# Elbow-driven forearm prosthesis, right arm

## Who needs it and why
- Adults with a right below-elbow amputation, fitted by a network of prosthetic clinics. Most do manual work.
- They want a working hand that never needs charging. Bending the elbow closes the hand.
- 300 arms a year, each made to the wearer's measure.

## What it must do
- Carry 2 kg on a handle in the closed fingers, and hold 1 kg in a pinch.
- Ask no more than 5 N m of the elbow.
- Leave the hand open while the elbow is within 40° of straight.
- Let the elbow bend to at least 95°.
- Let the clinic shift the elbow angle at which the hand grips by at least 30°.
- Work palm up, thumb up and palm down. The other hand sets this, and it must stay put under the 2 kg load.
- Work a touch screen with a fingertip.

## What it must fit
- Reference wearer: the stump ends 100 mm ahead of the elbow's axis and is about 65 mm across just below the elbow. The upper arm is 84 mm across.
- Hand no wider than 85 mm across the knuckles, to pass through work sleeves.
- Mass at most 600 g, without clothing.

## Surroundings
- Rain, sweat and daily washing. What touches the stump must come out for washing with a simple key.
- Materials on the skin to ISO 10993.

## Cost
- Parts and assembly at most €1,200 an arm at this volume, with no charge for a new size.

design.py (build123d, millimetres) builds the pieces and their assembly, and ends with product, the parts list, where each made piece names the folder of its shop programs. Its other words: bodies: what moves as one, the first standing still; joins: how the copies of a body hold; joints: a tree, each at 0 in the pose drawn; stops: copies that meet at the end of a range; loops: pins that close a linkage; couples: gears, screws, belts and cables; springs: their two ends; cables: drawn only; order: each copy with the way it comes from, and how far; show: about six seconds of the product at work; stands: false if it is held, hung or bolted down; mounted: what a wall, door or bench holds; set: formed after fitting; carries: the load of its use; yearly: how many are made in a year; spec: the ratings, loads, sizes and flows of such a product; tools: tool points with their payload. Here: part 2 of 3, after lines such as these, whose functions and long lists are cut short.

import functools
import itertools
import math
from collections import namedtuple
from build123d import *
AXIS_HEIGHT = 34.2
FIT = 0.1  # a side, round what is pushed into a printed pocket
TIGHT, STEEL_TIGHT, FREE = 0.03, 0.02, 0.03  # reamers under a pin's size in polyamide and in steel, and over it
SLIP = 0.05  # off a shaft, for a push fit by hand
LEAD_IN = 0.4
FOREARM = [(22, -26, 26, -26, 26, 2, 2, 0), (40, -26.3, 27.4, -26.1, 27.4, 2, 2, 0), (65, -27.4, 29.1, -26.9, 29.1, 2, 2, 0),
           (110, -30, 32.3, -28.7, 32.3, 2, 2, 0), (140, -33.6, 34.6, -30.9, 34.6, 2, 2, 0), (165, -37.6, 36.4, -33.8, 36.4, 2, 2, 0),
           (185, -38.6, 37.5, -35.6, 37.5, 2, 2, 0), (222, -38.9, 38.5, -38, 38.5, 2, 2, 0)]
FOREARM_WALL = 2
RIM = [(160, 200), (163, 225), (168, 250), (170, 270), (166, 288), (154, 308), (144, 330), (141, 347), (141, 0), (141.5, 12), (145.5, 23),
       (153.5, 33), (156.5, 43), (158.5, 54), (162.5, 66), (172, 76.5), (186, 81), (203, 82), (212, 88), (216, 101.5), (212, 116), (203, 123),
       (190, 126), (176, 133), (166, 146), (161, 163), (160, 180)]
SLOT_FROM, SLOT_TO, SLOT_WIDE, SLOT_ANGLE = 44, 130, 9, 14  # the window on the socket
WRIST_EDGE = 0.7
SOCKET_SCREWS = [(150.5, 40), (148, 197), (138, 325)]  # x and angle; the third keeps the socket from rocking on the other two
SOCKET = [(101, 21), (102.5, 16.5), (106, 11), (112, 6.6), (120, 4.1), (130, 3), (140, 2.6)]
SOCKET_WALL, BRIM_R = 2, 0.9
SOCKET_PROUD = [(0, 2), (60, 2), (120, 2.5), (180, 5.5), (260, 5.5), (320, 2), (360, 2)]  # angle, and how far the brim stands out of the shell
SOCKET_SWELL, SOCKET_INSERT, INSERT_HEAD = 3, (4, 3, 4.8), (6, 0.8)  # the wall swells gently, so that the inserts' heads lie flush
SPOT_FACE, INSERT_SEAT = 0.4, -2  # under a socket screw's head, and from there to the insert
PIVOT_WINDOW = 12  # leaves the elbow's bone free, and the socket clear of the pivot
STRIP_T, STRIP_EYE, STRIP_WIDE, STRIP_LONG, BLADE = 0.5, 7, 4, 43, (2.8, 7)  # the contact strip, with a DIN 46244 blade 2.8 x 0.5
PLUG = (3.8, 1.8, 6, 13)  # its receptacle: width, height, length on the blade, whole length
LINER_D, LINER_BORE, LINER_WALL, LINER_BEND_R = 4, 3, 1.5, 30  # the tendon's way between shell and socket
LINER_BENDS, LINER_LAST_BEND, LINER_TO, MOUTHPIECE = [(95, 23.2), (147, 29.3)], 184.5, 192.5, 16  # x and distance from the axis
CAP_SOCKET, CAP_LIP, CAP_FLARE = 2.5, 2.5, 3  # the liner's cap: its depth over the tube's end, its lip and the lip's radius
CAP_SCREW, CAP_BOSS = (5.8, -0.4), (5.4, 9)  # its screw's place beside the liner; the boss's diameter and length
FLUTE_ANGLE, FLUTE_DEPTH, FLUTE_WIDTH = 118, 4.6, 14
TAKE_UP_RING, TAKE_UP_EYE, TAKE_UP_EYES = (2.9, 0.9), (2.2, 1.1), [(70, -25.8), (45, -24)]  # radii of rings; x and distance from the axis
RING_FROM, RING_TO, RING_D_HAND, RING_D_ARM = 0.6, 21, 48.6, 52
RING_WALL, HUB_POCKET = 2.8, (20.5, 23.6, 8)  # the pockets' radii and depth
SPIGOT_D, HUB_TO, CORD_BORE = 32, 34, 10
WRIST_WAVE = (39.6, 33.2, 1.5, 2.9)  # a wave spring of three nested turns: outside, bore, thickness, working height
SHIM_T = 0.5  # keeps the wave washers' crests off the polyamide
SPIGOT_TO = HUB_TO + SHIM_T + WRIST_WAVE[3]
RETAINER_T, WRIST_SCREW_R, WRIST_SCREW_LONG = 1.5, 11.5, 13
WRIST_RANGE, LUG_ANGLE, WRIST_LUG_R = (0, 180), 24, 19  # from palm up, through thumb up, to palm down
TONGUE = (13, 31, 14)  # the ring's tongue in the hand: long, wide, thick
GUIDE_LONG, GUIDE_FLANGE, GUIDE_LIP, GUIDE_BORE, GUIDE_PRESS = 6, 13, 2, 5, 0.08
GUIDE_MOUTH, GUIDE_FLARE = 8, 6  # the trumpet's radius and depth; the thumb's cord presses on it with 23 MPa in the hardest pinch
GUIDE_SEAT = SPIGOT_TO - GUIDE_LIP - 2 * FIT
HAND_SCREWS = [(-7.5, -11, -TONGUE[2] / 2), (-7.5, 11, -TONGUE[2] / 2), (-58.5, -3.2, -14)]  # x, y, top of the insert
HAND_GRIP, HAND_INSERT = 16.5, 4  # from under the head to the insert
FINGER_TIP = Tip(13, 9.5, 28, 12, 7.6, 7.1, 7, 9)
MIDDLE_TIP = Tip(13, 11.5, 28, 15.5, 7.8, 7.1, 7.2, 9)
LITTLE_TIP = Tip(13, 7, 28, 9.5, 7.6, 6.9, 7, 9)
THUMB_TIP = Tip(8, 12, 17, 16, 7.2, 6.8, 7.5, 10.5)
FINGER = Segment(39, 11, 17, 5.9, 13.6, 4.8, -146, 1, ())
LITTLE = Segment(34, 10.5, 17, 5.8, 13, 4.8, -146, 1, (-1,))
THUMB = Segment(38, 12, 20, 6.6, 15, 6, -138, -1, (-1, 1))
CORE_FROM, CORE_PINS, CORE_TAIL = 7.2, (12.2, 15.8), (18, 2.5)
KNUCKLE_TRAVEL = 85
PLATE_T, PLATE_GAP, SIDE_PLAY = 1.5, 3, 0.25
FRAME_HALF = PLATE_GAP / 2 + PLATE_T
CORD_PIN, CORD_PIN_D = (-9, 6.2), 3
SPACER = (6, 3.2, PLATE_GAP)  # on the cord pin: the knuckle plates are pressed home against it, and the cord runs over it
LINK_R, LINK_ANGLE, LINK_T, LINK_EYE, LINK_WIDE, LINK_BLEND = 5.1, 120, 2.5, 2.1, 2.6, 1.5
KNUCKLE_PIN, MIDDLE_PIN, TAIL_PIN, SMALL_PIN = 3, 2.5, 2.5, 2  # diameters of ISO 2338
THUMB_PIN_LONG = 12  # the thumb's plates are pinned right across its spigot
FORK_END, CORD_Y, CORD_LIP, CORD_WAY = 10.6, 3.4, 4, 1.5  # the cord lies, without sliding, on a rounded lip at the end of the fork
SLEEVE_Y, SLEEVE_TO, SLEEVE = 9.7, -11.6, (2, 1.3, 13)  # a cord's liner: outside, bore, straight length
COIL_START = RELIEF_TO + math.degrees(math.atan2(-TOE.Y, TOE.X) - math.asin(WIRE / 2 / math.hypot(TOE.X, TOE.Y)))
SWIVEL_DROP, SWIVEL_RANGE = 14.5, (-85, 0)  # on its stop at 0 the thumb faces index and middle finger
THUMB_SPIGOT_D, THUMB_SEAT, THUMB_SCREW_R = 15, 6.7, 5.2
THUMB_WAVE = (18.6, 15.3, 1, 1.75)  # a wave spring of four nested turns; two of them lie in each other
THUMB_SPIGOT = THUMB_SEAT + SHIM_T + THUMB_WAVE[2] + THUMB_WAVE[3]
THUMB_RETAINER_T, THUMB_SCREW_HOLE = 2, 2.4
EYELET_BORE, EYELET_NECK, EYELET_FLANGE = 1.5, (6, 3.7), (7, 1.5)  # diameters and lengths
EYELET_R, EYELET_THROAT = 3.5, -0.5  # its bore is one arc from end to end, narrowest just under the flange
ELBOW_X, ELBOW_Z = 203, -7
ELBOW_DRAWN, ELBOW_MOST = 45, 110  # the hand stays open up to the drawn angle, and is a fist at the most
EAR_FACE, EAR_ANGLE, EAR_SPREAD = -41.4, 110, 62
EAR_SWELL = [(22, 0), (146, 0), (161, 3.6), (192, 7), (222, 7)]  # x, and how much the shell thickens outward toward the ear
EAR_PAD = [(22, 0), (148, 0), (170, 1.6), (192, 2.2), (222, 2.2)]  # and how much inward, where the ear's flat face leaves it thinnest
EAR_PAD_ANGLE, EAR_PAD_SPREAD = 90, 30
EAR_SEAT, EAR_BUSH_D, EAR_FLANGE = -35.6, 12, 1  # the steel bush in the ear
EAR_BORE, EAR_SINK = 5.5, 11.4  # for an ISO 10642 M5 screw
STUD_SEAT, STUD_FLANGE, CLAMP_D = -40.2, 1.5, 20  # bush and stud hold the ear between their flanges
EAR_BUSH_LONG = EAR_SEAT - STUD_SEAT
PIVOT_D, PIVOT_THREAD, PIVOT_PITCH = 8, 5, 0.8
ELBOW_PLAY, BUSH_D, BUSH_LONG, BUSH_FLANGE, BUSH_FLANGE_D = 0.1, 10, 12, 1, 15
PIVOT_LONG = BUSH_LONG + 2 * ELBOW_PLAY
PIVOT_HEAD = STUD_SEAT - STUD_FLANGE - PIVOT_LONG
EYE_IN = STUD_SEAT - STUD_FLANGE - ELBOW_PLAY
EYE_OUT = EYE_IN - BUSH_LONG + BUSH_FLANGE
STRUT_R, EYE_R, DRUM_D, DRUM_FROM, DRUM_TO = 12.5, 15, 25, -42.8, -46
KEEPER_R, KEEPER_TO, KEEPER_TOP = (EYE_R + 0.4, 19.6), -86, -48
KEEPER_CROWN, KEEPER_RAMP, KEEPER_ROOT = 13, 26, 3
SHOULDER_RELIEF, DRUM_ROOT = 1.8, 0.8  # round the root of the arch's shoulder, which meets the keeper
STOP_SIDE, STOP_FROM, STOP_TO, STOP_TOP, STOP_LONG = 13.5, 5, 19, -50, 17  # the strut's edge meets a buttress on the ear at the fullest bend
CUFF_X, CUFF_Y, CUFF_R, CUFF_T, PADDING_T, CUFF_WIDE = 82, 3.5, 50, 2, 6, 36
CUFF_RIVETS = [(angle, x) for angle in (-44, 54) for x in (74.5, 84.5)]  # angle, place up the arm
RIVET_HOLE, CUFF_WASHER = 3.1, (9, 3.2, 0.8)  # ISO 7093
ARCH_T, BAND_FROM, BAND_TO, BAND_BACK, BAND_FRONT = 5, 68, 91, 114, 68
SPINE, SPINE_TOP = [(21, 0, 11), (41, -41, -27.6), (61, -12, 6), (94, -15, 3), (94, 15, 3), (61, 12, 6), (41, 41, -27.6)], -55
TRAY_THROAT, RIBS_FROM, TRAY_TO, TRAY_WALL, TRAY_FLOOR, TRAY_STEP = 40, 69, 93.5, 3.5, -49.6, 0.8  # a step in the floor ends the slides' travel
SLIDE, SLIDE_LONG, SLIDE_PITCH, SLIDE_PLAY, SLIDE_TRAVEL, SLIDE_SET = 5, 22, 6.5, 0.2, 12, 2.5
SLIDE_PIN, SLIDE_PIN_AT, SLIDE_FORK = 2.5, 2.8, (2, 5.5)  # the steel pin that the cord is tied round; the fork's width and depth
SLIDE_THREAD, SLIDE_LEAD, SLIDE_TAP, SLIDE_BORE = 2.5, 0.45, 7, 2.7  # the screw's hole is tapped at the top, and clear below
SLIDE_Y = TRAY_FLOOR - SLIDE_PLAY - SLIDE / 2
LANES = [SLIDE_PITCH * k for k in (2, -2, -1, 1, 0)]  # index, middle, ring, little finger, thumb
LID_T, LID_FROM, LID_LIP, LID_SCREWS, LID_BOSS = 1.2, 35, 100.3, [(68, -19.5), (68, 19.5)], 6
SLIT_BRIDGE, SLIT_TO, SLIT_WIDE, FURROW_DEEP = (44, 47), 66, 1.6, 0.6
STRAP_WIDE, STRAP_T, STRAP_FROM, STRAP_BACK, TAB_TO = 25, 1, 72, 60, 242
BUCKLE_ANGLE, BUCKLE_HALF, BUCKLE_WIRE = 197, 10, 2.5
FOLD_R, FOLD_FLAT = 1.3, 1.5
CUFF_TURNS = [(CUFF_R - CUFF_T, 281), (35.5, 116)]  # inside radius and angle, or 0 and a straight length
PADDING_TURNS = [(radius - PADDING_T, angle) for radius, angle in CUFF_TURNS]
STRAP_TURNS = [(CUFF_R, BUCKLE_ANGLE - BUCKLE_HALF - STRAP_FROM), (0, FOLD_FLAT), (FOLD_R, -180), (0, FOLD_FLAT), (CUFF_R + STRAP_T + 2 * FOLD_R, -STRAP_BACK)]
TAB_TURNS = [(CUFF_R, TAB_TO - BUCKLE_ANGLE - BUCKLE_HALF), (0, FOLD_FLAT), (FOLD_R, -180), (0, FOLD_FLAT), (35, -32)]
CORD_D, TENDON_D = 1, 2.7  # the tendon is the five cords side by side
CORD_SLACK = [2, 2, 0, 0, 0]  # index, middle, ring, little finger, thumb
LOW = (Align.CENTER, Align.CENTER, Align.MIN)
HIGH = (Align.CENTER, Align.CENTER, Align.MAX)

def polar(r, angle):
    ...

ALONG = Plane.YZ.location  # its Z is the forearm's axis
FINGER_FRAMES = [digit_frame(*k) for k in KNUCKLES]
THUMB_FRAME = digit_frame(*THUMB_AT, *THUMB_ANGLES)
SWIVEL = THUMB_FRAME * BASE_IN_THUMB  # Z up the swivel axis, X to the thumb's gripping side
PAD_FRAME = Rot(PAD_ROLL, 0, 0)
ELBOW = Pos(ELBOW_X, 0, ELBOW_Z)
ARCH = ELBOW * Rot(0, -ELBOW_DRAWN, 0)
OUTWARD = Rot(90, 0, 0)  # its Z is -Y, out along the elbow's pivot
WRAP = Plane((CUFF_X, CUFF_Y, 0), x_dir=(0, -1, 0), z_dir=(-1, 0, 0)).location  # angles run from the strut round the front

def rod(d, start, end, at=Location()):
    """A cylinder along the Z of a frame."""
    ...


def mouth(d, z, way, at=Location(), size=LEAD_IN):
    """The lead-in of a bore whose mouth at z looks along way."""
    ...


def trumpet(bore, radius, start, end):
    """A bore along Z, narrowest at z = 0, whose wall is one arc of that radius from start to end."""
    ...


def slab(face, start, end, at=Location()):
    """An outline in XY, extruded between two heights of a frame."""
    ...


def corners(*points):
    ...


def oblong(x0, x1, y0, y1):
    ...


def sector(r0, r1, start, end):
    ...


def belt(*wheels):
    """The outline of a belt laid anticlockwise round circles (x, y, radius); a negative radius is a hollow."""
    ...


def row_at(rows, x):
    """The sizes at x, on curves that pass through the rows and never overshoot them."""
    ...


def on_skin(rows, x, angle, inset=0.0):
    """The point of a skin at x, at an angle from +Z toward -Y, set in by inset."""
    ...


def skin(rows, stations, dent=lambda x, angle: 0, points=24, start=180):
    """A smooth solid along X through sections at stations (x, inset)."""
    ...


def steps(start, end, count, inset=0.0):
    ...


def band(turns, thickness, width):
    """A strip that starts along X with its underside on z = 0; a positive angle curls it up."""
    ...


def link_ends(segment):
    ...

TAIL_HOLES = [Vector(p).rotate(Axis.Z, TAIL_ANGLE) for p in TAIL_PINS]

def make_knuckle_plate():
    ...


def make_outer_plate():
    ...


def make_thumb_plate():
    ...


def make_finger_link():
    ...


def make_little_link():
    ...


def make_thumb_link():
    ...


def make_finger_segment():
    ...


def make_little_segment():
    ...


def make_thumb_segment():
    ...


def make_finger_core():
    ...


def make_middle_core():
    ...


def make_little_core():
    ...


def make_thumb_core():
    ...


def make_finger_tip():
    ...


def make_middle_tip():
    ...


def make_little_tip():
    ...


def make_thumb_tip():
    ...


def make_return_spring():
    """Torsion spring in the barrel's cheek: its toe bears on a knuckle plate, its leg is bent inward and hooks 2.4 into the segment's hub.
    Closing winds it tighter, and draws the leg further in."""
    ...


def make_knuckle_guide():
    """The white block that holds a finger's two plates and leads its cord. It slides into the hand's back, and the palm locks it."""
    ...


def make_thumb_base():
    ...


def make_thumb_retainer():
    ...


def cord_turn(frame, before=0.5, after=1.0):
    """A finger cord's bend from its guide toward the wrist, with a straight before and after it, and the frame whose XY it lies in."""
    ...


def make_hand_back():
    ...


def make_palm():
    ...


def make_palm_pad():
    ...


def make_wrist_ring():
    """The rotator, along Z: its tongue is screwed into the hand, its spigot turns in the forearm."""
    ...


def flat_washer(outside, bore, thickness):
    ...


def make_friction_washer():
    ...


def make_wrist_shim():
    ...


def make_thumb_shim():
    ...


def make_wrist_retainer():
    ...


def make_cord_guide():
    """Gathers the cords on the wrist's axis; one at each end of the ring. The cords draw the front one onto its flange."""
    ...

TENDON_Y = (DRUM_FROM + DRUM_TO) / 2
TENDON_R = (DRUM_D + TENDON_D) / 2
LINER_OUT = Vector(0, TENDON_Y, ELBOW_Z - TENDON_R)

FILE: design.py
LINER_PLANE = Plane((0, 0, 0), x_dir=(1, 0, 0), z_dir=Vector(1, 0).cross(LINER_OUT)).location  # through the axis and the back of the drum
SPAN_FROM = Vector(GUIDE_SEAT - GUIDE_LONG, 0)
FREE_SPAN = Plane(SPAN_FROM, x_dir=(0, 0, 1), z_dir=Vector(LINER_BENDS[0]) - SPAN_FROM)  # Z from the wrist's guide to the liner
SPAN_LONG = (Vector(LINER_BENDS[0]) - FREE_SPAN.origin).length - MOUTHPIECE / 2
LINER_ENTRY = LINER_PLANE * FREE_SPAN.offset(SPAN_LONG).location


@functools.cache
def liner_path():
    """The liner takes every bend of the tendon: one end looks at the wrist's guide, the other along the drum's tangent."""
    with BuildLine(mode=Mode.PRIVATE) as path:
        FilletPolyline(FREE_SPAN.offset(SPAN_LONG).origin, *LINER_BENDS, (LINER_LAST_BEND, LINER_OUT.length), (LINER_TO, LINER_OUT.length), radius=LINER_BEND_R)
    return path.wire()


def along_liner(d, start=0.0, end=1.0):
    path = liner_path().trim(start, end)
    return LINER_PLANE * Solid.sweep(Face(Wire.make_circle(d / 2, Plane(path @ 0, x_dir=(0, 0, 1), z_dir=path % 0))), path)


def trimmed(shell, proud=lambda angle: 0):
    """A shell, cut square to its wall along the rim, or so far beyond it."""
    def rim(inset):
        return [on_skin(FOREARM, x, angle, inset) for x, angle in RIM]

    line, inner, outer = rim(0), rim(14), rim(-14)
    knots = [0, *itertools.accumulate((b - a).length for a, b in zip(line, line[1:] + line[:1]))]
    ahead = [(o - i).cross(b - a).normalized() * proud(angle) for i, o, a, b, (_, angle) in zip(inner, outer, line[-1:] + line, line[1:] + line[:1], RIM)]
    sides = []
    for points in ([p + step for p, step in zip(side, ahead)] for side in (inner, outer)):
        curve = Edge.make_spline(points, periodic=True, parameters=knots)
        sides.append([curve.trim(*span) for span in itertools.pairwise([0, *map(curve.param_at_point, points[3::3]), 1])])
    knife = Shell([Face.make_surface_from_curves(*pair) for pair in zip(*sides)])
    return ShapeList(shell.split(knife, keep=Keep.ALL)).sort_by(Axis.X)[0]


def screw_seat(x, angle):
    """The spot face of a socket screw: Z outward, X toward the wrist."""
    along = on_skin(FOREARM, x + 1, angle) - on_skin(FOREARM, x - 1, angle)
    out = (on_skin(FOREARM, x, angle + 1) - on_skin(FOREARM, x, angle - 1)).cross(along)
    return Plane(on_skin(FOREARM, x, angle), x_dir=-along, z_dir=out).offset(-SPOT_FACE).location


CONTACT = screw_seat(*SOCKET_SCREWS[1]) * Pos(0, 0, INSERT_SEAT)


def make_contact_strip():
    """The back socket screw clamps it to its insert, whose head touches the skin; the black tips' wires plug onto its blade"""
    with BuildPart() as contact:
        with BuildSketch():
            Circle(STRIP_EYE / 2)
            Rectangle(STRIP_LONG, STRIP_WIDE, align=(Align.MIN, Align.CENTER))
            Rectangle(STRIP_LONG + BLADE[1], BLADE[0], align=(Align.MIN, Align.CENTER))
        extrude(amount=STRIP_T)
        Hole(1.7)
    return contact.part


def ear_pad(x, angle):
    """How far the ear's inner face, and the socket's wing on it, are set in."""
    return row_at(EAR_PAD, x)[1] * math.exp(-((angle - EAR_PAD_ANGLE) / EAR_PAD_SPREAD) ** 2)


def make_forearm():
    def ear(x, angle):
        return -row_at(EAR_SWELL, x)[1] * math.exp(-((angle - EAR_ANGLE) / EAR_SPREAD) ** 4)

    start, end = FOREARM[0][0], FOREARM[-1][0]
    pivot, bent = ELBOW * OUTWARD, ELBOW * Rot(0, -ELBOW_MOST, 0)
    sheath = LINER_D + 2 * LINER_WALL
    with BuildPart(mode=Mode.PRIVATE) as fittings:  # on the ear: the tendon's rib, the drum's keeper and the buttress
        add(along_liner(sheath, 0.5))
        add(slab(corners(LINER_BENDS[1], (LINER_TO, 20), (LINER_TO, LINER_OUT.length), (LINER_LAST_BEND, LINER_OUT.length)), 0.5 - sheath / 2, sheath / 2 - 0.5, LINER_PLANE))
        foot, toe = -EAR_FACE - KEEPER_ROOT - FIT, 4 * KEEPER_ROOT
        side = corners((-KEEPER_CROWN - KEEPER_RAMP, 22), (toe, 22), (toe, foot), (0, foot), (0, -KEEPER_TOP), (-KEEPER_CROWN, -KEEPER_TOP))
        keeper = slab(side.fillet_2d(KEEPER_ROOT, side.vertices().sort_by_distance((0, foot, 0))[:1]), CLAMP_D / 2 + 0.5, KEEPER_R[1])
        add(pivot * Rot(0, 0, KEEPER_TO) * ALONG * keeper.fillet(1, keeper.faces().sort_by(Axis.Z)[-1].edges()))
        buttress = corners((-30, STOP_SIDE), (-30, STOP_SIDE + STOP_LONG), (EAR_FACE + 2, STOP_SIDE + STOP_LONG), (STOP_TOP, STOP_SIDE + 4), (STOP_TOP, STOP_SIDE))
        add(slab(buttress, STOP_FROM, STOP_TO, bent * ALONG))
        room = rod(2 * KEEPER_R[0], -EAR_FACE, 60)
        add(pivot * room.fillet(0.6, room.edges().sort_by(Axis.Z)[:1]), mode=Mode.SUBTRACT)
        add(skin(FOREARM, steps(130, end, 8, FOREARM_WALL / 2)), mode=Mode.SUBTRACT)
    with BuildPart() as shell:
        add(skin(FOREARM, steps(start, end, 16), ear, 36) - skin(FOREARM, steps(HUB_TO, end + 1, 16, FOREARM_WALL), ear_pad))
        chamfer(shell.faces().sort_by(Axis.X)[0].edges(), WRIST_EDGE)
        split(bisect_by=Plane(pivot).offset(-EAR_FACE), keep=Keep.BOTTOM)
        add(fittings.part)
        add(trimmed(shell.part), mode=Mode.REPLACE)
        # The mouthpiece holds the liner's first bend. It is open at full size toward the wrist's bore, through which the liner is fed in
        x, r = LINER_BENDS[0]
        add([along_liner(sheath, *(s / liner_path().length for s in (CAP_SOCKET, MOUTHPIECE))), slab(oblong(x - 5, x + 6, r - 0.5, r + 4), -1.5, 1.5, LINER_PLANE)])
        add(slab(belt((*CAP_SCREW, CAP_BOSS[0] / 2), (2, 0, 2)), CAP_SOCKET, CAP_SOCKET + CAP_BOSS[1], LINER_ENTRY))
        add([along_liner(LINER_D + 3 * FIT), rod(1.7, 0, CAP_SOCKET + CAP_BOSS[1] - 1.2, LINER_ENTRY * Pos(CAP_SCREW))], mode=Mode.SUBTRACT)
        add(mouth(LINER_D + 3 * FIT, CAP_SOCKET, -1, LINER_ENTRY), mode=Mode.SUBTRACT)
        add(rod(LINER_BORE + 4 * FIT, LINER_TO - 1, ELBOW_X - 3, Pos(LINER_OUT) * ALONG), mode=Mode.SUBTRACT)
        add([LINER_PLANE * Pos(p) * ALONG * Solid.make_torus(*TAKE_UP_EYE) for p in TAKE_UP_EYES])
        with BuildSketch(Plane.XY.rotated((SLOT_ANGLE, 0, 0))):
            with Locations(((SLOT_FROM + SLOT_TO) / 2, 0.8)):
                RectangleRounded(SLOT_TO - SLOT_FROM, SLOT_WIDE, 2.5)
        extrude(amount=50, mode=Mode.SUBTRACT)
        # The wrist's bearing and its stop groove
        add([rod(SPIGOT_D + FIT, start, HUB_TO, ALONG), mouth(SPIGOT_D + FIT, start, -1, ALONG)], mode=Mode.SUBTRACT)
        add(slab(sector(10, WRIST_LUG_R + 0.3, WRIST_RANGE[0] - LUG_ANGLE / 2, WRIST_RANGE[1] + LUG_ANGLE / 2), start, start + 4, ALONG), mode=Mode.SUBTRACT)
        add([slab(sector(*HUB_POCKET[:2], a + 5, a + 55), HUB_TO - HUB_POCKET[2], HUB_TO, ALONG) for a in range(0, 360, 60)], mode=Mode.SUBTRACT)
        add([rod(EAR_BUSH_D, 20, 50, pivot), rod(CLAMP_D + 4 * FIT, 20, -EAR_SEAT, pivot), rod(CLAMP_D + 2 * FIT, -STUD_SEAT, 50, pivot)], mode=Mode.SUBTRACT)
        bed = corners((0, 0), (STRIP_LONG - 2, 0), (STRIP_LONG - 2, 3), (0, 1.5))  # under the contact strip
        add([slab(bed, -STRIP_WIDE / 2, STRIP_WIDE / 2, CONTACT * OUTWARD), *(rod(5, INSERT_SEAT, -1, screw_seat(*screw)) for screw in SOCKET_SCREWS[::2])])
        with BuildSketch(Plane(CONTACT).offset(STRIP_T)):
            Circle(STRIP_EYE / 2 + 3 * FIT)
            Rectangle(STRIP_LONG, STRIP_WIDE + 6 * FIT, align=(Align.MIN, Align.CENTER))
        extrude(amount=-2, mode=Mode.SUBTRACT)
        for x, angle in SOCKET_SCREWS:
            add([rod(3.4, -4, 2, screw_seat(x, angle)), rod(6.5, 0, 2, screw_seat(x, angle))], mode=Mode.SUBTRACT)
    return shell.part


def make_liner_cap():
    """Shuts the tendon's liner in from the wrist's side; under load the cords drag the liner the other way, onto its shoulder"""
    with BuildPart() as part:
        extrude(belt((0, 0, LINER_D / 2 + LINER_WALL), (*CAP_SCREW, CAP_BOSS[0] / 2)), amount=CAP_SOCKET, dir=(0, 0, 1))
        Cylinder(LINER_D / 2 + LINER_WALL, CAP_LIP, align=HIGH)
        add([rod(LINER_D + 2 * FIT, 0, CAP_SOCKET), trumpet(LINER_BORE + 2 * FIT, CAP_FLARE, -CAP_LIP, 0)], mode=Mode.SUBTRACT)
        add(mouth(LINER_D + 2 * FIT, CAP_SOCKET, 1), mode=Mode.SUBTRACT)
        with Locations(CAP_SCREW):
            Hole(1.2)
    return part.part


def make_socket():
    """Held by its three screws alone, so that it comes out for washing. Its brim is rounded, and no metal stands proud in it."""
    def flute(x, angle):  # clears the tendon's liner and the ear
        depth = row_at([(100, 0), (104, 0), (122, FLUTE_DEPTH), (155, FLUTE_DEPTH), (185, 0), (230, 0)], x)[1]
        return depth * math.exp(-((angle - FLUTE_ANGLE) / FLUTE_WIDTH) ** 2) + ear_pad(x, angle)

    def flute_and_swells(x, angle):
        return flute(x, angle) + sum(SOCKET_SWELL * math.exp(-((x - u) / 14) ** 2 - ((angle - a) / 18) ** 2) for u, a in SOCKET_SCREWS)

    lining = SOCKET[-1][1]
    inside = [(x + SOCKET_WALL * k, inset + SOCKET_WALL * math.sqrt(1 - k * k)) for (x, inset), k in zip(SOCKET, (1, 0.9, 0.75, 0.5, 0.25, 0.1, 0))]
    with BuildPart() as socket:
        add(trimmed(skin(FOREARM, SOCKET + steps(150, 221, 7, lining), flute, 48)
                    - skin(FOREARM, inside + steps(150, 222, 7, lining + SOCKET_WALL), flute_and_swells, 48), lambda angle: row_at(SOCKET_PROUD, angle)[1]))
        add(rod(PIVOT_WINDOW, 20, 50, ELBOW * OUTWARD), mode=Mode.SUBTRACT)
        fillet([e for e in socket.edges() if e.bounding_box().min.X > SOCKET[-2][0] and e.length > 2 * SOCKET_WALL], BRIM_R)
        for x, angle in SOCKET_SCREWS:
            head = INSERT_SEAT - SOCKET_INSERT[2] + INSERT_HEAD[1]
            add([rod(SOCKET_INSERT[0], head, 0, screw_seat(x, angle)), rod(INSERT_HEAD[0] + 2 * FIT, head - 3, head, screw_seat(x, angle))], mode=Mode.SUBTRACT)
    return socket.part


def make_ear_bush():
    """Sunk in the ear's inner face, with the screw's head sunk in it. It is as long as the ear is thick and seats on the stud,
    so that the screw tightens steel on steel: 3 N m, with the stud's journal held in a collet."""
    with BuildPart() as bush:
        Cylinder((EAR_BUSH_D - SLIP) / 2, EAR_BUSH_LONG, align=HIGH)
        chamfer(bush.edges().sort_by(Axis.Z)[0], LEAD_IN)
        Cylinder(CLAMP_D / 2, EAR_FLANGE, align=LOW)
        with Locations((0, 0, EAR_FLANGE)):
            CounterSinkHole(EAR_BORE / 2, EAR_SINK / 2, counter_sink_angle=90)
    return bush.part


def make_elbow_stud():
    """The elbow's journal, tapped through for a screw from each end"""
    with BuildPart() as stud:
        Cylinder(CLAMP_D / 2, STUD_FLANGE, align=HIGH)
        Cylinder(PIVOT_D / 2, PIVOT_LONG, align=LOW)
        chamfer(stud.edges().sort_by(Axis.Z)[-1], LEAD_IN)
        Hole(PIVOT_THREAD / 2)
    return stud.part


# ---------------------------------------------------------------- upper arm

def wrapped(radius, angle, way):
    """Lays a strip round the upper arm from that angle, with its underside outward."""
    return WRAP * Plane(polar(radius, angle), x_dir=polar(way, angle + 90), z_dir=polar(-1, angle)).location


def radial(angle, x):
    return WRAP * Rot(0, 0, angle) * Pos(0, 0, CUFF_X - x) * ALONG


TENDON_DIVE = Vector(29, -3.5, CUFF_R - CUFF_Y - 0.5)  # where the tendon leaves the strut's inner face: along, to the front, outward


@functools.cache
def tendon_way():
    """From the drum up the strut and through it to the adjuster, seen from outside; the cords don't slide here."""
    leave = math.degrees(math.atan2(TENDON_DIVE.Y, TENDON_DIVE.X) - math.acos(TENDON_R / math.hypot(TENDON_DIVE.X, TENDON_DIVE.Y)))
    start = polar(TENDON_R, leave) - Vector(0, 0, TENDON_Y)
    bend = TENDON_DIVE + (start - TENDON_DIVE) * 0.2
    return Wire([Edge.make_line(start, bend), Edge.make_spline([bend, (TRAY_THROAT + 3, 0, -SLIDE_Y)], tangents=[(bend - start).normalized(), (1, 0, 0.1)])])


def make_arch():
    """Eye, strut and band in one; the drum on the eye winds up the tendon, and the spine keeps the strut from twisting."""
    outline = belt((0, 0, STRUT_R), (BAND_FROM - 22, -41, -22), (BAND_FROM + 1, -70, 1), (BAND_TO - 1, -70, 1),
                   (BAND_TO - 1, 70, 1), (BAND_FROM + 1, 70, 1), (BAND_FROM - 27, 41, -27))
    lanes_from, half = TRAY_TO - SLIDE_LONG - SLIDE_TRAVEL, SLIDE / 2 + SLIDE_PLAY
    with BuildPart() as arch:
        add(slab(sector(CUFF_R, CUFF_R + ARCH_T, -BAND_BACK, BAND_FRONT), -20, CUFF_X + 20, WRAP))
        add(slab(outline, -60, 60, OUTWARD), mode=Mode.INTERSECT)
        fillet([e for e in arch.edges().filter_by(GeomType.LINE) if e.length < ARCH_T + 0.1 and e.center().X > BAND_FROM - 1], 5)
        spine = slab(belt(*SPINE), 40, -SPINE_TOP)
        spine = spine.fillet(0.8, spine.faces().sort_by(Axis.Z)[-1].edges()) + [rod(LID_BOSS, 40, -SPINE_TOP, Pos(p)) for p in LID_SCREWS]
        add(OUTWARD * spine - rod(2 * CUFF_R + 2, -30, CUFF_X, WRAP))
        eye = rod(2 * EYE_R, -EYE_IN, -EYE_OUT)
        add(OUTWARD * eye.fillet(4, eye.faces().sort_by(Axis.Z)[-1].edges()))
        # The stops, for the keeper's end and for the buttress
        add([slab(sector(STRUT_R, KEEPER_R[1], KEEPER_TO, 30), -EYE_IN, -STOP_TOP, OUTWARD), slab(oblong(0, STOP_TO + 1, 4, STOP_SIDE), -EYE_IN, -STOP_TOP, OUTWARD)])
        groove = rod(2 * KEEPER_R[0], -DRUM_FROM, -DRUM_TO)
        add(OUTWARD * (groove.fillet(DRUM_ROOT, groove.edges().filter_by(GeomType.CIRCLE)) - rod(DRUM_D, 30, 60)), mode=Mode.SUBTRACT)
        add(rod(2 * SHOULDER_RELIEF, 30, 60, OUTWARD * Rot(0, 0, KEEPER_TO) * Pos(KEEPER_R[0], FIT - SHOULDER_RELIEF)), mode=Mode.SUBTRACT)
        add([rod(BUSH_D + FREE, 30, 60, OUTWARD), mouth(BUSH_D + FREE, -EYE_OUT, 1, OUTWARD)], mode=Mode.SUBTRACT)
        way = tendon_way()
        add(OUTWARD * Solid.sweep(Face(Wire.make_circle(TENDON_D / 2 + 0.15, Plane(way @ 0.08, z_dir=way % 0.08))), way.trim(0.08, 1)), mode=Mode.SUBTRACT)
        with BuildSketch(Plane(OUTWARD).offset(TRAY_STEP - TRAY_FLOOR)):  # the adjuster's tray: the cords fan out to five lanes
            add(belt((TRAY_THROAT + 1, 0, 3), (lanes_from + 1, min(LANES), half - FIT), (lanes_from + 1, max(LANES), half - FIT)))
        extrude(amount=10, mode=Mode.SUBTRACT)
        with BuildSketch(Plane(OUTWARD).offset(-TRAY_FLOOR)):
            add([oblong(lanes_from, RIBS_FROM, min(LANES) - half, max(LANES) + half), *(oblong(RIBS_FROM, TRAY_TO, lane - half, lane + half) for lane in LANES)])
        extrude(amount=10, mode=Mode.SUBTRACT)
        r, dive = SLIT_WIDE / 2, way @ 0.7
        add([slab(belt((dive.X, dive.Y, r), (SLIT_BRIDGE[0] - r, 0, r)), 40, CUFF_R - CUFF_Y + FURROW_DEEP, OUTWARD),
             slab(belt((SLIT_BRIDGE[1] + r, 0, r), (SLIT_TO - r, 0, r)), 40, -SPINE_TOP, OUTWARD)], mode=Mode.SUBTRACT)
        add([rod(SLIDE_THREAD + 0.4, TRAY_TO, TRAY_TO + TRAY_WALL, Pos(0, SLIDE_Y, lane) * ALONG) for lane in LANES], mode=Mode.SUBTRACT)
        add([rod(1.7, -SPINE_TOP - 7, -SPINE_TOP, OUTWARD * Pos(p)) for p in LID_SCREWS], mode=Mode.SUBTRACT)
        add([rod(RIVET_HOLE, CUFF_R - 1, CUFF_R + 6, radial(*r)) for r in CUFF_RIVETS], mode=Mode.SUBTRACT)
    return arch.part


def make_adjuster_slide():
    """Along Z, its fork at the bottom. The cord is tied round the fork's pin, in the open; a turn of the screw moves the grip by 2 degrees of the elbow"""
    with BuildPart() as slide:
        Box(SLIDE, SLIDE, SLIDE_LONG, align=LOW)
        Box(SLIDE_FORK[0], SLIDE, SLIDE_FORK[1], align=LOW, mode=Mode.SUBTRACT)
        Cylinder(SLIDE_BORE / 2, SLIDE_LONG - SLIDE_TAP, align=LOW, mode=Mode.SUBTRACT)
        Hole(SLIDE_THREAD / 2)
        with Locations(Pos(0, 0, SLIDE_PIN_AT) * ALONG):
            Hole((SLIDE_PIN - STEEL_TIGHT) / 2)
    return slide.part


def make_thrust_strip():
    """Lies under the five screws' heads, and spreads a cord's pull over the adjuster's end wall"""
    with BuildPart() as thrust:
        with BuildSketch():
            RectangleRounded(max(LANES) - min(LANES) + SLIDE, SLIDE, 1)
        extrude(amount=SHIM_T)
        with Locations([(lane, 0) for lane in LANES]):
            Hole(SLIDE_BORE / 2)
    return thrust.part


def make_adjuster_lid():
    """Covers the knots. Its lip keeps the five screws in, and has a hole for the key at each"""
    with BuildPart() as lid:
        with BuildSketch():
            add(belt(*SPINE))
            split(bisect_by=Plane.YZ.offset(LID_FROM))
            add(oblong(TRAY_TO, LID_LIP + LID_T, min(LANES) - 3, max(LANES) + 3))
            with Locations(LID_SCREWS):
                Circle(LID_BOSS / 2)
        extrude(amount=LID_T)
        extrude(oblong(LID_LIP, LID_LIP + LID_T, min(LANES) - 3, max(LANES) + 3), amount=SPINE_TOP - TRAY_FLOOR)
        add([rod(2.8, TRAY_TO, LID_LIP + 2, Pos(0, lane, SPINE_TOP - SLIDE_Y) * ALONG) for lane in LANES], mode=Mode.SUBTRACT)
        with Locations(LID_SCREWS):
            Hole(1.2)
    return lid.part


def strip(turns, thickness, width):
    with BuildPart() as part:
        add(band(turns, thickness, width))
    return part.part


def make_cuff():
    with BuildPart() as cuff:
        add(band(CUFF_TURNS, CUFF_T, CUFF_WIDE))
        add([rod(RIVET_HOLE, CUFF_R - CUFF_T - 1, CUFF_R + 1, wrapped(CUFF_R, BUCKLE_ANGLE, 1).inverse() * radial(*r)) for r in CUFF_RIVETS], mode=Mode.SUBTRACT)
    return cuff.part


def make_cuff_padding():
    return strip(PADDING_TURNS, PADDING_T, CUFF_WIDE)


def make_strap():
    return strip(STRAP_TURNS, STRAP_T, STRAP_WIDE)


def make_buckle_tab():
    return strip(TAB_TURNS, STRAP_T, STRAP_WIDE)


# ---------------------------------------------------------------- bought parts

FOLD_CENTRE = polar(CUFF_R + STRAP_T + FOLD_R, -BUCKLE_HALF) + polar(FOLD_FLAT, 90 - BUCKLE_HALF)

def make_buckle():
    with BuildPart() as ring:
        with BuildSketch(mode=Mode.PRIVATE) as loop:
            RectangleRounded(-2 * FOLD_CENTRE.Y, STRAP_WIDE + 6, 2.8)
        with BuildSketch(Plane.XZ):
            with Locations((FOLD_CENTRE.Y, 0)):
                Circle(BUCKLE_WIRE / 2)
        sweep(path=loop.wire())
    return ring.part


def make_hook_and_loop():
    end = BUCKLE_ANGLE - BUCKLE_HALF
    with BuildPart() as tape:
        extrude(sector(CUFF_R + STRAP_T, CUFF_R + STRAP_T + 2 * FOLD_R, end - STRAP_BACK + 1, end - 6), amount=STRAP_WIDE / 2, both=True)
    return tape.part


def liner(path, outside, bore):
    with BuildPart() as tube:
        with BuildSketch(Plane(path @ 0, z_dir=path % 0)):
            Circle(outside / 2)
            Circle(bore / 2, mode=Mode.SUBTRACT)
        sweep(path=path)
    return tube.part


def make_tendon_liner():
    return liner(liner_path(), LINER_D, LINER_BORE)


def make_cord_liner(frame):
    return liner(cord_turn(frame, SLEEVE[2], 1.4)[0], *SLEEVE[:2])


def make_insert(outside, bore, length, head=None):
    """A heat-set insert, from z = 0 down; a head lies at its far end."""
    with BuildPart() as insert:
        Cylinder(outside / 2, length, align=HIGH)
        if head:
            add(rod(head[0], -length, head[1] - length))
        Hole(bore / 2)
    return insert.part


def make_take_up_ring():
    with BuildPart() as ring:
        Torus(*TAKE_UP_RING)
    return ring.part


def make_touch_plug():
    wide, high, sleeve, long = PLUG
    with BuildPart() as plug:
        Box(sleeve + 1, wide, high, align=(Align.MIN, Align.CENTER, Align.CENTER))
        Box(sleeve, BLADE[0], STRIP_T, align=(Align.MIN, Align.CENTER, Align.CENTER), mode=Mode.SUBTRACT)
        add(rod(high - FIT, sleeve + 1, long, ALONG))
    return plug.part


def make_pin(d, length, knurl=0.0):
    with BuildPart() as pin:
        Cylinder(d / 2, length, align=LOW)
        chamfer(pin.edges().filter_by(GeomType.CIRCLE), d / 10)
        if knurl:
            add(rod(d + 0.04, length - knurl, length - d / 5))
    return pin.part


def make_thumb_eyelet():
    with BuildPart() as eyelet:
        Cylinder(EYELET_FLANGE[0] / 2, EYELET_FLANGE[1], align=LOW)
        Cylinder(EYELET_NECK[0] / 2, EYELET_NECK[1], align=HIGH)
        add(Pos(0, 0, EYELET_THROAT) * trumpet(EYELET_BORE, EYELET_R, -EYELET_NECK[1] - EYELET_THROAT, EYELET_FLANGE[1] - EYELET_THROAT), mode=Mode.SUBTRACT)
    return eyelet.part


def make_screw(d, length, head_d, head_h, key, crown, point=0.0):
    with BuildPart() as screw:
        Cylinder(head_d / 2, head_h, align=LOW)
        fillet(screw.edges().sort_by(Axis.Z)[-1], crown)
        Cylinder(d / 2, length - point, align=HIGH)
        if point:
            with Locations((0, 0, -length)):
                Cone(d / 10, d / 2, point, align=LOW)
        else:
            chamfer(screw.edges().sort_by(Axis.Z)[0], 0.12 * d)
        with BuildSketch(Plane.XY.offset(head_h)):
            RegularPolygon(key / 2, 6, major_radius=False)
        extrude(amount=-0.6 * head_h, mode=Mode.SUBTRACT)
    return screw.part


def make_wave_washer(outside, bore, thickness, high):
    middle = (high - thickness) / 2
    rims = [Edge.make_spline([polar(d / 2, a) + Vector(0, 0, middle + polar(middle + 0.1, 3 * a).X) for a in range(0, 360, 10)], periodic=True) for d in (bore, outside)]
    with BuildPart() as washer:
        extrude(Face.make_surface_from_curves(*rims), amount=thickness, dir=(0, 0, 1))
    return washer.part


def make_elbow_bush():
    with BuildPart() as bush:
        Cylinder(BUSH_D / 2, BUSH_LONG - BUSH_FLANGE, align=HIGH)
        Cylinder(BUSH_FLANGE_D / 2, BUSH_FLANGE, align=LOW)
        Hole((PIVOT_D + SLIP) / 2)
        chamfer(bush.edges().group_by(Axis.Z)[0], 0.3)
    return bush.part


def make_countersunk_screw(d, length, head_d, key):
    with BuildPart() as screw:
        Cylinder(d / 2, length, align=HIGH)
        chamfer(screw.edges().sort_by(Axis.Z)[0], 0.1 * d)
        Cone(d / 2, head_d / 2, (head_d - d) / 2, align=HIGH)
        with BuildSketch():
            RegularPolygon(key / 2, 6, major_radius=False)
        extrude(amount=-0.4 * d, mode=Mode.SUBTRACT)
    return screw.part


def make_rivet(grip):
    """A semi-tubular rivet as set: its oval head, and its end rolled over."""
    with BuildPart() as rivet:
        Cylinder(2.75, 0.9, align=LOW)
        fillet(rivet.edges().sort_by(Axis.Z)[-1], 0.8)
        Cylinder(1.5, grip, align=HIGH)
        add(rod(4.5, -grip - 0.6, -grip))
        fillet(rivet.edges().sort_by(Axis.Z)[0], 0.4)
        add(rod(2.1, -grip - 1, 0.6 - grip), mode=Mode.SUBTRACT)
    return rivet.part


# ---------------------------------------------------------------- the arm

ARM = Pos(0, 0, AXIS_HEIGHT)
Digit = namedtuple("Digit", "name frame segment tip")
DIGITS = [Digit(name, ARM * frame, segment, tip) for name, frame, segment, tip in zip(
    ("index", "middle", "ring", "little", "thumb"), (*FINGER_FRAMES, THUMB_FRAME),
    (FINGER, FINGER, FINGER, LITTLE, THUMB), (FINGER_TIP, MIDDLE_TIP, FINGER_TIP, LITTLE_TIP, THUMB_TIP))]
index, middle, ring, little, thumb = DIGITS
PLATE_SIDES = (-FRAME_HALF, PLATE_GAP / 2)
WRIST, BASE, UPPER = ARM * ALONG, ARM * SWIVEL, ARM * ARCH
PIVOT, LID = ARM * ELBOW * OUTWARD, UPPER * OUTWARD * Pos(0, 0, -SPINE_TOP)
FLIP = Rot(180, 0, 0)
SEATS = [ARM * screw_seat(x, angle) for x, angle in SOCKET_SCREWS]
LANE_ENDS = [UPPER * Pos(TRAY_TO, SLIDE_Y, lane) * ALONG for lane in LANES]
SLIDES = [end * Pos(0, 0, -SLIDE_LONG - SLIDE_SET) for end in LANE_ENDS]
SLIDE_PINS = [slide * Pos(0, 0, SLIDE_PIN_AT) * ALONG for slide in SLIDES]
GUIDES = [WRIST * Pos(0, 0, -TONGUE[0]) * FLIP, WRIST * Pos(0, 0, GUIDE_SEAT)]
EYELET = BASE * Pos(0, 0, -THUMB_SPIGOT)
TOUCH_PLUG = ARM * CONTACT * Pos(STRIP_LONG + BLADE[1] - PLUG[2], 0, STRIP_T / 2)
TAKE_UP = ARM * LINER_PLANE * FREE_SPAN.offset((SPAN_LONG + GUIDE_LONG) / 2).location * Pos(0, 0.6)


def outer_frame(d):
    return d.frame * Pos(d.segment.length, 0) * Rot(0, 0, d.tip.lean)


def link_frame(d):
    a, b = link_ends(d.segment)
    return d.frame * Plane(a, x_dir=b - a).offset(-LINK_T / 2).location


if __name__ == "__main__":
    knuckle_plate, finger_plate, thumb_plate = make_knuckle_plate(), make_outer_plate(), make_thumb_plate()
    finger_segment, finger_link, finger_core, finger_tip = make_finger_segment(), make_finger_link(), make_finger_core(), make_finger_tip()
    knuckle_guide, return_spring, cord_guide, adjuster_slide = make_knuckle_guide(), make_return_spring(), make_cord_guide(), make_adjuster_slide()
    cord_liners = [ARM * cord_turn(frame)[1] * make_cord_liner(frame) for frame in FINGER_FRAMES]
    knuckle_pin, middle_pin, tail_pin, guide_pin = make_pin(KNUCKLE_PIN, 16, 4), make_pin(MIDDLE_PIN, 12, 2.5), make_pin(TAIL_PIN, 8), make_pin(CORD_PIN_D, 6)
    link_pin, core_pin, contact_pin = (make_pin(SMALL_PIN, length) for length in (6, 10, 12))
    hand_screw, hand_insert = make_screw(2.5, 20, 4.5, 2.5, 2, 0.25), make_insert(3.5, 2.5, HAND_INSERT)
    socket_screw, socket_insert = make_screw(3, 6, 5.7, 1.65, 2, 1.4), make_insert(*SOCKET_INSERT, INSERT_HEAD)
    wrist_screw, thumb_screw = make_screw(2.9, WRIST_SCREW_LONG, 5.5, 2.4, 2, 1.1, 2.3), make_screw(2.2, 9.5, 4.2, 1.8, 1.5, 0.8, 1.8)
    adjuster_screw, lid_screw = make_screw(SLIDE_THREAD, 20, 4.5, 2.5, 2, 0.25), make_screw(2.2, 6.5, 4.2, 1.8, 1.5, 0.8, 1.8)
    plate_spacer, slide_pin, thumb_pin = flat_washer(*SPACER), make_pin(SLIDE_PIN, SLIDE), make_pin(TAIL_PIN, THUMB_PIN_LONG)
    cuff_rivet, cuff_washer, thumb_wave = make_rivet(ARCH_T + CUFF_T + CUFF_WASHER[2]), flat_washer(*CUFF_WASHER), make_wave_washer(*THUMB_WAVE)
    assembly = Compound(children=[
        ARM * make_forearm(),  # Forearm-1
        ARM * make_socket(),  # Socket-1
        *[seat * socket_screw for seat in SEATS],  # Socket screw
        *[seat * Pos(0, 0, INSERT_SEAT) * socket_insert for seat in SEATS],  # Socket insert
        ARM * CONTACT * make_contact_strip(),  # Contact strip-1
        TOUCH_PLUG * make_touch_plug(),  # Touch plug-1
        ARM * LINER_PLANE * make_tendon_liner(),  # Tendon liner-1
        ARM * LINER_ENTRY * make_liner_cap(),  # Liner cap-1
        ARM * LINER_ENTRY * Pos(CAP_SCREW) * FLIP * thumb_screw,  # Liner screw-1
        TAKE_UP * make_take_up_ring(),  # Take-up ring-1
        WRIST * make_wrist_ring(),  # Wrist ring-1
        WRIST * Pos(0, 0, RING_TO) * make_friction_washer(),  # Friction washer-1
        WRIST * Pos(0, 0, HUB_TO) * make_wrist_shim(),  # Wrist shim-1
        WRIST * Pos(0, 0, HUB_TO + SHIM_T) * make_wave_washer(*WRIST_WAVE),  # Wrist wave washer-1
        WRIST * Pos(0, 0, SPIGOT_TO) * make_wrist_retainer(),  # Wrist retainer-1
        *[WRIST * Rot(0, 0, a) * Pos(WRIST_SCREW_R, 0, SPIGOT_TO + RETAINER_T) * wrist_screw for a in (0, 120, 240)],  # Wrist screw
        *[place * cord_guide for place in GUIDES],  # Cord guide
        ARM * make_hand_back(),  # Hand back-1
        ARM * make_palm(),  # Palm-1
        ARM * PAD_FRAME * make_palm_pad(),  # Palm pad-1
        *[ARM * Pos(x, y, z + HAND_GRIP) * hand_screw for x, y, z in HAND_SCREWS],  # Hand screw
        *[ARM * Pos(x, y, z) * hand_insert for x, y, z in HAND_SCREWS],  # Hand insert
        BASE * make_thumb_base(),  # Thumb base-1
        BASE * Pos(0, 0, -THUMB_SEAT - SHIM_T) * make_thumb_shim(),  # Thumb shim-1
        *[BASE * Pos(0, 0, z - THUMB_SPIGOT) * thumb_wave for z in (THUMB_WAVE[2], 0)],  # Thumb wave washer
        BASE * Pos(0, 0, -THUMB_SPIGOT - THUMB_RETAINER_T) * make_thumb_retainer(),  # Thumb retainer-1
        *[BASE * Pos(0, side * THUMB_SCREW_R, -THUMB_SPIGOT - THUMB_RETAINER_T) * FLIP * thumb_screw for side in (-1, 1)],  # Thumb screw
        *[d.frame * knuckle_guide for d in DIGITS[:4]],  # Knuckle guide
        cord_liners[0],  # Index liner-1
        cord_liners[1],  # Middle liner-1
        cord_liners[2],  # Ring liner-1
        cord_liners[3],  # Little liner-1
        EYELET * make_thumb_eyelet(),  # Thumb eyelet-1
        *[d.frame * Pos(0, 0, z) * knuckle_plate for d in DIGITS for z in PLATE_SIDES],  # Knuckle plate
        *[d.frame * Pos(p) * Pos(0, 0, -4) * tail_pin for d in DIGITS[:4] for p in TAIL_HOLES],  # Tail pin
        *[thumb.frame * Pos(p) * Pos(0, 0, -THUMB_PIN_LONG / 2) * thumb_pin for p in TAIL_HOLES],  # Thumb tail pin
        *[d.frame * Pos(*CORD_PIN, -FRAME_HALF) * guide_pin for d in DIGITS],  # Cord pin
        *[d.frame * Pos(*CORD_PIN, -PLATE_GAP / 2) * plate_spacer for d in DIGITS],  # Plate spacer
        *[d.frame * Pos(p) * Pos(0, 0, -FRAME_HALF) * link_pin for d in DIGITS for p in link_ends(d.segment)],  # Link pin
        *[d.frame * Pos(0, 0, 8) * FLIP * knuckle_pin for d in DIGITS],  # Knuckle pin
        *[outer_frame(d) * Pos(0, 0, -6) * middle_pin for d in DIGITS],  # Middle pin
        *[outer_frame(d) * Pos(CORE_PINS[0], 0, -6) * contact_pin for d in (index, middle)],  # Contact pin
        *[outer_frame(d) * Pos(CORE_PINS[1], 0, -5) * core_pin for d in DIGITS],  # Core pin
        *[outer_frame(d) * Pos(CORE_PINS[0], 0, -5) * core_pin for d in (ring, little, thumb)],  # Core pin
        *[d.frame * Rot(0, 0, COIL_START) * return_spring for d in DIGITS],  # Return spring
        *[d.frame * finger_segment for d in DIGITS[:3]],  # Finger segment
        little.frame * make_little_segment(),  # Little segment-1
        thumb.frame * make_thumb_segment(),  # Thumb segment-1
        *[link_frame(d) * finger_link for d in DIGITS[:3]],  # Finger link
        link_frame(little) * make_little_link(),  # Little link-1
        link_frame(thumb) * make_thumb_link(),  # Thumb link-1
        *[outer_frame(d) * Pos(0, 0, z) * finger_plate for d in DIGITS[:4] for z in PLATE_SIDES],  # Outer plate
        *[outer_frame(thumb) * Pos(0, 0, z) * thumb_plate for z in PLATE_SIDES],  # Thumb plate
        *[outer_frame(d) * finger_core for d in (index, ring)],  # Finger core
        outer_frame(middle) * make_middle_core(),  # Middle core-1
        outer_frame(little) * make_little_core(),  # Little core-1
        outer_frame(thumb) * make_thumb_core(),  # Thumb core-1
        outer_frame(index) * finger_tip,  # Index tip-1
        outer_frame(middle) * make_middle_tip(),  # Middle tip-1
        outer_frame(ring) * finger_tip,  # Ring tip-1
        outer_frame(little) * make_little_tip(),  # Little tip-1
        outer_frame(thumb) * make_thumb_tip(),  # Thumb tip-1
        UPPER * make_arch(),  # Arch-1
        PIVOT * Pos(0, 0, -EYE_OUT) * make_elbow_bush(),  # Elbow bush-1
        PIVOT * Pos(0, 0, STUD_FLANGE - STUD_SEAT) * make_elbow_stud(),  # Elbow stud-1
        PIVOT * Pos(0, 0, -EAR_SEAT) * FLIP * make_ear_bush(),  # Ear bush-1
        PIVOT * Pos(0, 0, FIT - EAR_FLANGE - EAR_SEAT) * FLIP * make_countersunk_screw(PIVOT_THREAD, 12, 11.2, 3),  # Ear screw-1
        PIVOT * Pos(0, 0, -PIVOT_HEAD) * make_screw(PIVOT_THREAD, 6, 11.8, 2.75, 3, 2.4),  # Elbow screw-1
        *[place * adjuster_slide for place in SLIDES],  # Adjuster slide
        *[place * Pos(0, 0, -SLIDE / 2) * slide_pin for place in SLIDE_PINS],  # Slide pin
        UPPER * Pos(TRAY_TO + TRAY_WALL, SLIDE_Y) * ALONG * Rot(0, 0, 90) * make_thrust_strip(),  # Thrust strip-1
        *[end * Pos(0, 0, TRAY_WALL + SHIM_T) * adjuster_screw for end in LANE_ENDS],  # Adjuster screw
        LID * make_adjuster_lid(),  # Adjuster lid-1
        *[LID * Pos(x, y, LID_T) * lid_screw for x, y in LID_SCREWS],  # Lid screw
        UPPER * wrapped(CUFF_R, BUCKLE_ANGLE, 1) * make_cuff(),  # Cuff-1
        UPPER * wrapped(CUFF_R - CUFF_T, BUCKLE_ANGLE, 1) * make_cuff_padding(),  # Cuff padding-1
        *[UPPER * radial(*r) * Pos(0, 0, CUFF_R + ARCH_T) * cuff_rivet for r in CUFF_RIVETS],  # Cuff rivet
        *[UPPER * radial(*r) * Pos(0, 0, CUFF_R - CUFF_T - CUFF_WASHER[2]) * cuff_washer for r in CUFF_RIVETS],  # Cuff washer
        UPPER * wrapped(CUFF_R + STRAP_T, STRAP_FROM, 1) * make_strap(),  # Strap-1
        UPPER * wrapped(CUFF_R + STRAP_T, TAB_TO, -1) * make_buckle_tab(),  # Buckle tab-1
        UPPER * WRAP * Rot(0, 0, BUCKLE_ANGLE) * Pos(FOLD_CENTRE.X, 0) * ALONG * make_buckle(),  # Buckle-1
        UPPER * WRAP * make_hook_and_loop(),  # Hook and loop-1
    ])


def at(frame, *point):
    return [round(v, 3) for v in (frame * Pos(Vector(*point))).position]


def way(frame, *direction):
    return [round(v, 5) for v in ((frame * Pos(Vector(*direction))).position - frame.position)]


def copies(piece, *numbers):
    return [f"{piece}-{n}" for n in numbers]


def put(names, frame, direction, travel):
    return {"put": [names] if isinstance(names, str) else names, "from": way(frame, direction), "travel": travel}


def cord(d, finish, *stations):
    """A cord through (body, point), heading at each point from the one before to the next."""
    points = [Vector(p) for _, p in stations]
    legs = [(b - a).normalized() for a, b in zip(points, points[1:])]
    headings = [(a + b).normalized() for a, b in zip(legs[:1] + legs, legs + legs[-1:])]
    return {"d": d, "finish": finish, "through": [[body, p, [round(v, 3) for v in h]] for (body, p), h in zip(stations, headings)]}


def beside(stations, lane):
    """The stations, moved across their way by lane."""
    points = [Vector(p) for _, p in stations]
    planes = [Plane(p, x_dir=(b - a).cross(Vector(0, 1, 0)), z_dir=b - a) for a, p, b in zip(points[:1] + points, points, points[1:] + points[-1:])]
    return [(body, at(plane.location, lane)) for (body, _), plane in zip(stations, planes)]


def cord_span(knuckle):
    """A cord's length from the cord pin, straight across the knuckle and round the segment's lip."""
    r = CORD_LIP + CORD_D / 2
    span = Vector(CORD_PIN[0], SLEEVE_Y).rotate(Axis.Z, -knuckle) - Vector(FORK_END + CORD_LIP, CORD_Y + r)
    return math.sqrt(span.length ** 2 - r ** 2) + r * (math.atan2(span.Y, -span.X) + math.asin(r / span.length))


def through_palm(frame):
    turn, place = cord_turn(ARM.inverse() * frame, after=5)
    return [("hand", at(ARM * place, turn @ k)) for k in (0, 0.25, 0.5, 1)]


def round_trumpet(throat, bore, radius, toward, side=None):
    """A cord's points from a trumpet's throat along its wall, on that side or the nearest, until it heads for a point."""
    goal, hub, r = (throat.inverse() * Pos(Vector(toward))).position, bore / 2 + radius, radius + CORD_D / 2
    out, side = math.hypot(goal.X, goal.Y) - hub, math.degrees(math.atan2(goal.Y, goal.X)) if side is None else side
    turn = math.degrees(math.atan2(out, abs(goal.Z)) + math.asin(r / math.hypot(out, goal.Z)))
    return [at(throat * Rot(0, 0, side), hub - p.X, 0, math.copysign(p.Y, goal.Z)) for p in (polar(r, turn * k / 3) for k in range(4))]


def thread(male, d, pitch, start, end):
    return {"male": male, "d": d, "pitch": pitch, "from": [0, 0, start], "to": [0, 0, end]}


def made(material, finish, *names, **words):
    return {name: {"folder": name.lower().replace(" ", "_"), "material": material, "finish": finish, **words} for name in names}


UP, DOWN = (0, 0, 1), (0, 0, -1)
PAYLOAD = 2
SILVER, GOLD, GREY_RUBBER, BLACK_RUBBER, BLACK_CLOTH = "#a9adb3 metallic paint", "#a98a4e metallic paint", "#b4b4ae rubber", "black rubber", "#26262b fabric"
STAINLESS = {"material": "stainless steel 304", "finish": "stainless steel"}
PTFE = {"material": "PTFE", "finish": "white plastic", "flexible": True}
WAVY = {"material": "stainless spring steel 301", "finish": "stainless steel", "flexible": True}

CLOSING = ELBOW_MOST - ELBOW_DRAWN
FIST = [70, 70, KNUCKLE_TRAVEL, KNUCKLE_TRAVEL, KNUCKLE_TRAVEL]  # index and middle finger end on the thumb's root, the next two within 3 of the palm
assert all(cord_span(0) - cord_span(angle) + slack < math.radians(CLOSING) * TENDON_R for angle, slack in zip(FIST, CORD_SLACK))
THUMB_ASIDE = -70
# The thumb's cord goes over its spacer and down the swivel's centre, so that swivelling leaves its length alone.
EYELET_WAIST, GUIDE_WAIST = EYELET * Pos(0, 0, EYELET_THROAT), GUIDES[0] * Pos(0, 0, GUIDE_LIP - GUIDE_FLARE)
OVER_SPACER = [at(thumb.frame * Pos(CORD_PIN), polar((SPACER[0] + CORD_D) / 2, a)) for a in (75, 93, 111)]
THUMB_CORD = [*(("thumb base", p) for p in OVER_SPACER + round_trumpet(EYELET_WAIST, EYELET_BORE, EYELET_R, OVER_SPACER[-1])[:1:-1]),
              *(("hand", p) for p in round_trumpet(EYELET_WAIST, EYELET_BORE, EYELET_R, at(GUIDE_WAIST))[1:])]
# From the wrist on the five cords run side by side: through the liner, behind the drum and up the strut to the adjuster.
TENDON = [*(("forearm", at(ARM * LINER_PLANE, p)) for p in (SPAN_FROM - Vector(4, 0), *(FREE_SPAN.offset(s).origin for s in (4, 10)))),
          *(("forearm", at(ARM * LINER_PLANE, liner_path() @ (k / 20))) for k in range(21)),
          *(("forearm", at(PIVOT * Pos(polar(TENDON_R, a)), 0, 0, -TENDON_Y)) for a in (-90, -75, -60)),
          ("upper arm", at(UPPER, 0, TENDON_Y, -TENDON_R)), *(("upper arm", at(UPPER * OUTWARD, tendon_way() @ (k / 10))) for k in range(11))]

bodies = {
    "forearm": ["Forearm-1"],
    "elbow bush": ["Elbow bush-1"],  # it floats between stud and arch, and is changed by hand
    "upper arm": ["Arch-1", "Adjuster lid-1", *copies("Lid screw", 1, 2), "Thrust strip-1",
                  *(c for piece in ("Adjuster slide", "Slide pin", "Adjuster screw") for c in copies(piece, 1, 2, 3, 4, 5)),
                  "Cuff-1", "Cuff padding-1", *copies("Cuff rivet", 1, 2, 3, 4), *copies("Cuff washer", 1, 2, 3, 4), "Strap-1", "Buckle tab-1", "Buckle-1", "Hook and loop-1"],
    "hand": ["Hand back-1", "Palm-1", "Palm pad-1", "Wrist ring-1", "Wrist retainer-1", "Wrist wave washer-1", "Wrist shim-1", *copies("Cord guide", 1, 2),
             *(c for piece in ("Wrist screw", "Hand screw", "Hand insert") for c in copies(piece, 1, 2, 3))],
    "thumb base": ["Thumb shim-1", *copies("Thumb wave washer", 1, 2), "Thumb retainer-1", "Thumb eyelet-1", *copies("Thumb screw", 1, 2)]}
joins = [["Palm pad-1", "Palm-1", "snap"], ["Contact strip-1", "Forearm-1", "glue"], ["Touch plug-1", "Contact strip-1", "clamp"],
         *([f"Cuff rivet-{n}", f"Cuff washer-{n}", "stake"] for n in (1, 2, 3, 4)), ["Cuff padding-1", "Cuff-1", "glue"],  # stuck on over the rivets
         ["Strap-1", "Cuff-1", "sew"], ["Buckle tab-1", "Cuff-1", "sew"], ["Hook and loop-1", "Strap-1", "sew"],
         *([c, "Socket-1", "press"] for c in copies("Socket insert", 1, 2, 3)), *([c, "Hand back-1", "press"] for c in copies("Hand insert", 1, 2, 3)),
         *([c, "Wrist ring-1", "press"] for c in copies("Cord guide", 1, 2))]
joints = [
    {"name": "elbow", "type": "hinge", "on": "forearm", "moves": "elbow bush", "at": at(PIVOT, 0, 0, BUSH_LONG / 2 - EYE_IN), "axis": way(PIVOT, UP),
     "range": [-ELBOW_DRAWN, 0], "holds_by": "posed"},
    {"name": "elbow grip", "type": "hinge", "on": "elbow bush", "moves": "upper arm", "at": at(PIVOT, 0, 0, BUSH_LONG / 2 - EYE_IN), "axis": way(PIVOT, UP),
     "range": [0, CLOSING], "holds_by": "hand", "after": {"thumb swivel": THUMB_ASIDE}},  # a fist needs the thumb aside; opposed, it pinches at 22
    {"name": "wrist", "type": "hinge", "on": "forearm", "moves": "hand", "at": at(WRIST, 0, 0, HUB_TO - 4), "axis": way(WRIST, UP),
     "range": list(WRIST_RANGE), "holds_by": ["Wrist shim-1", "Forearm-1"]},
    {"name": "thumb swivel", "type": "hinge", "on": "hand", "moves": "thumb base", "at": at(BASE, 0, 0, -THUMB_SEAT / 2), "axis": way(BASE, UP),
     "range": list(SWIVEL_RANGE), "holds_by": ["Thumb shim-1", "Palm-1"]}]
stops = [*({"joint": "wrist", "at": a, "between": ["Wrist ring-1", "Forearm-1"]} for a in WRIST_RANGE),
         *({"joint": "thumb swivel", "at": a, "between": ["Thumb base-1", "Palm-1"]} for a in SWIVEL_RANGE),
         *({"joint": joint, "at": a, "between": ["Arch-1", "Forearm-1"]} for joint, a in (("elbow", -ELBOW_DRAWN), ("elbow grip", CLOSING)))]
loops, couples, springs, cables, order = [], [], [], [], []
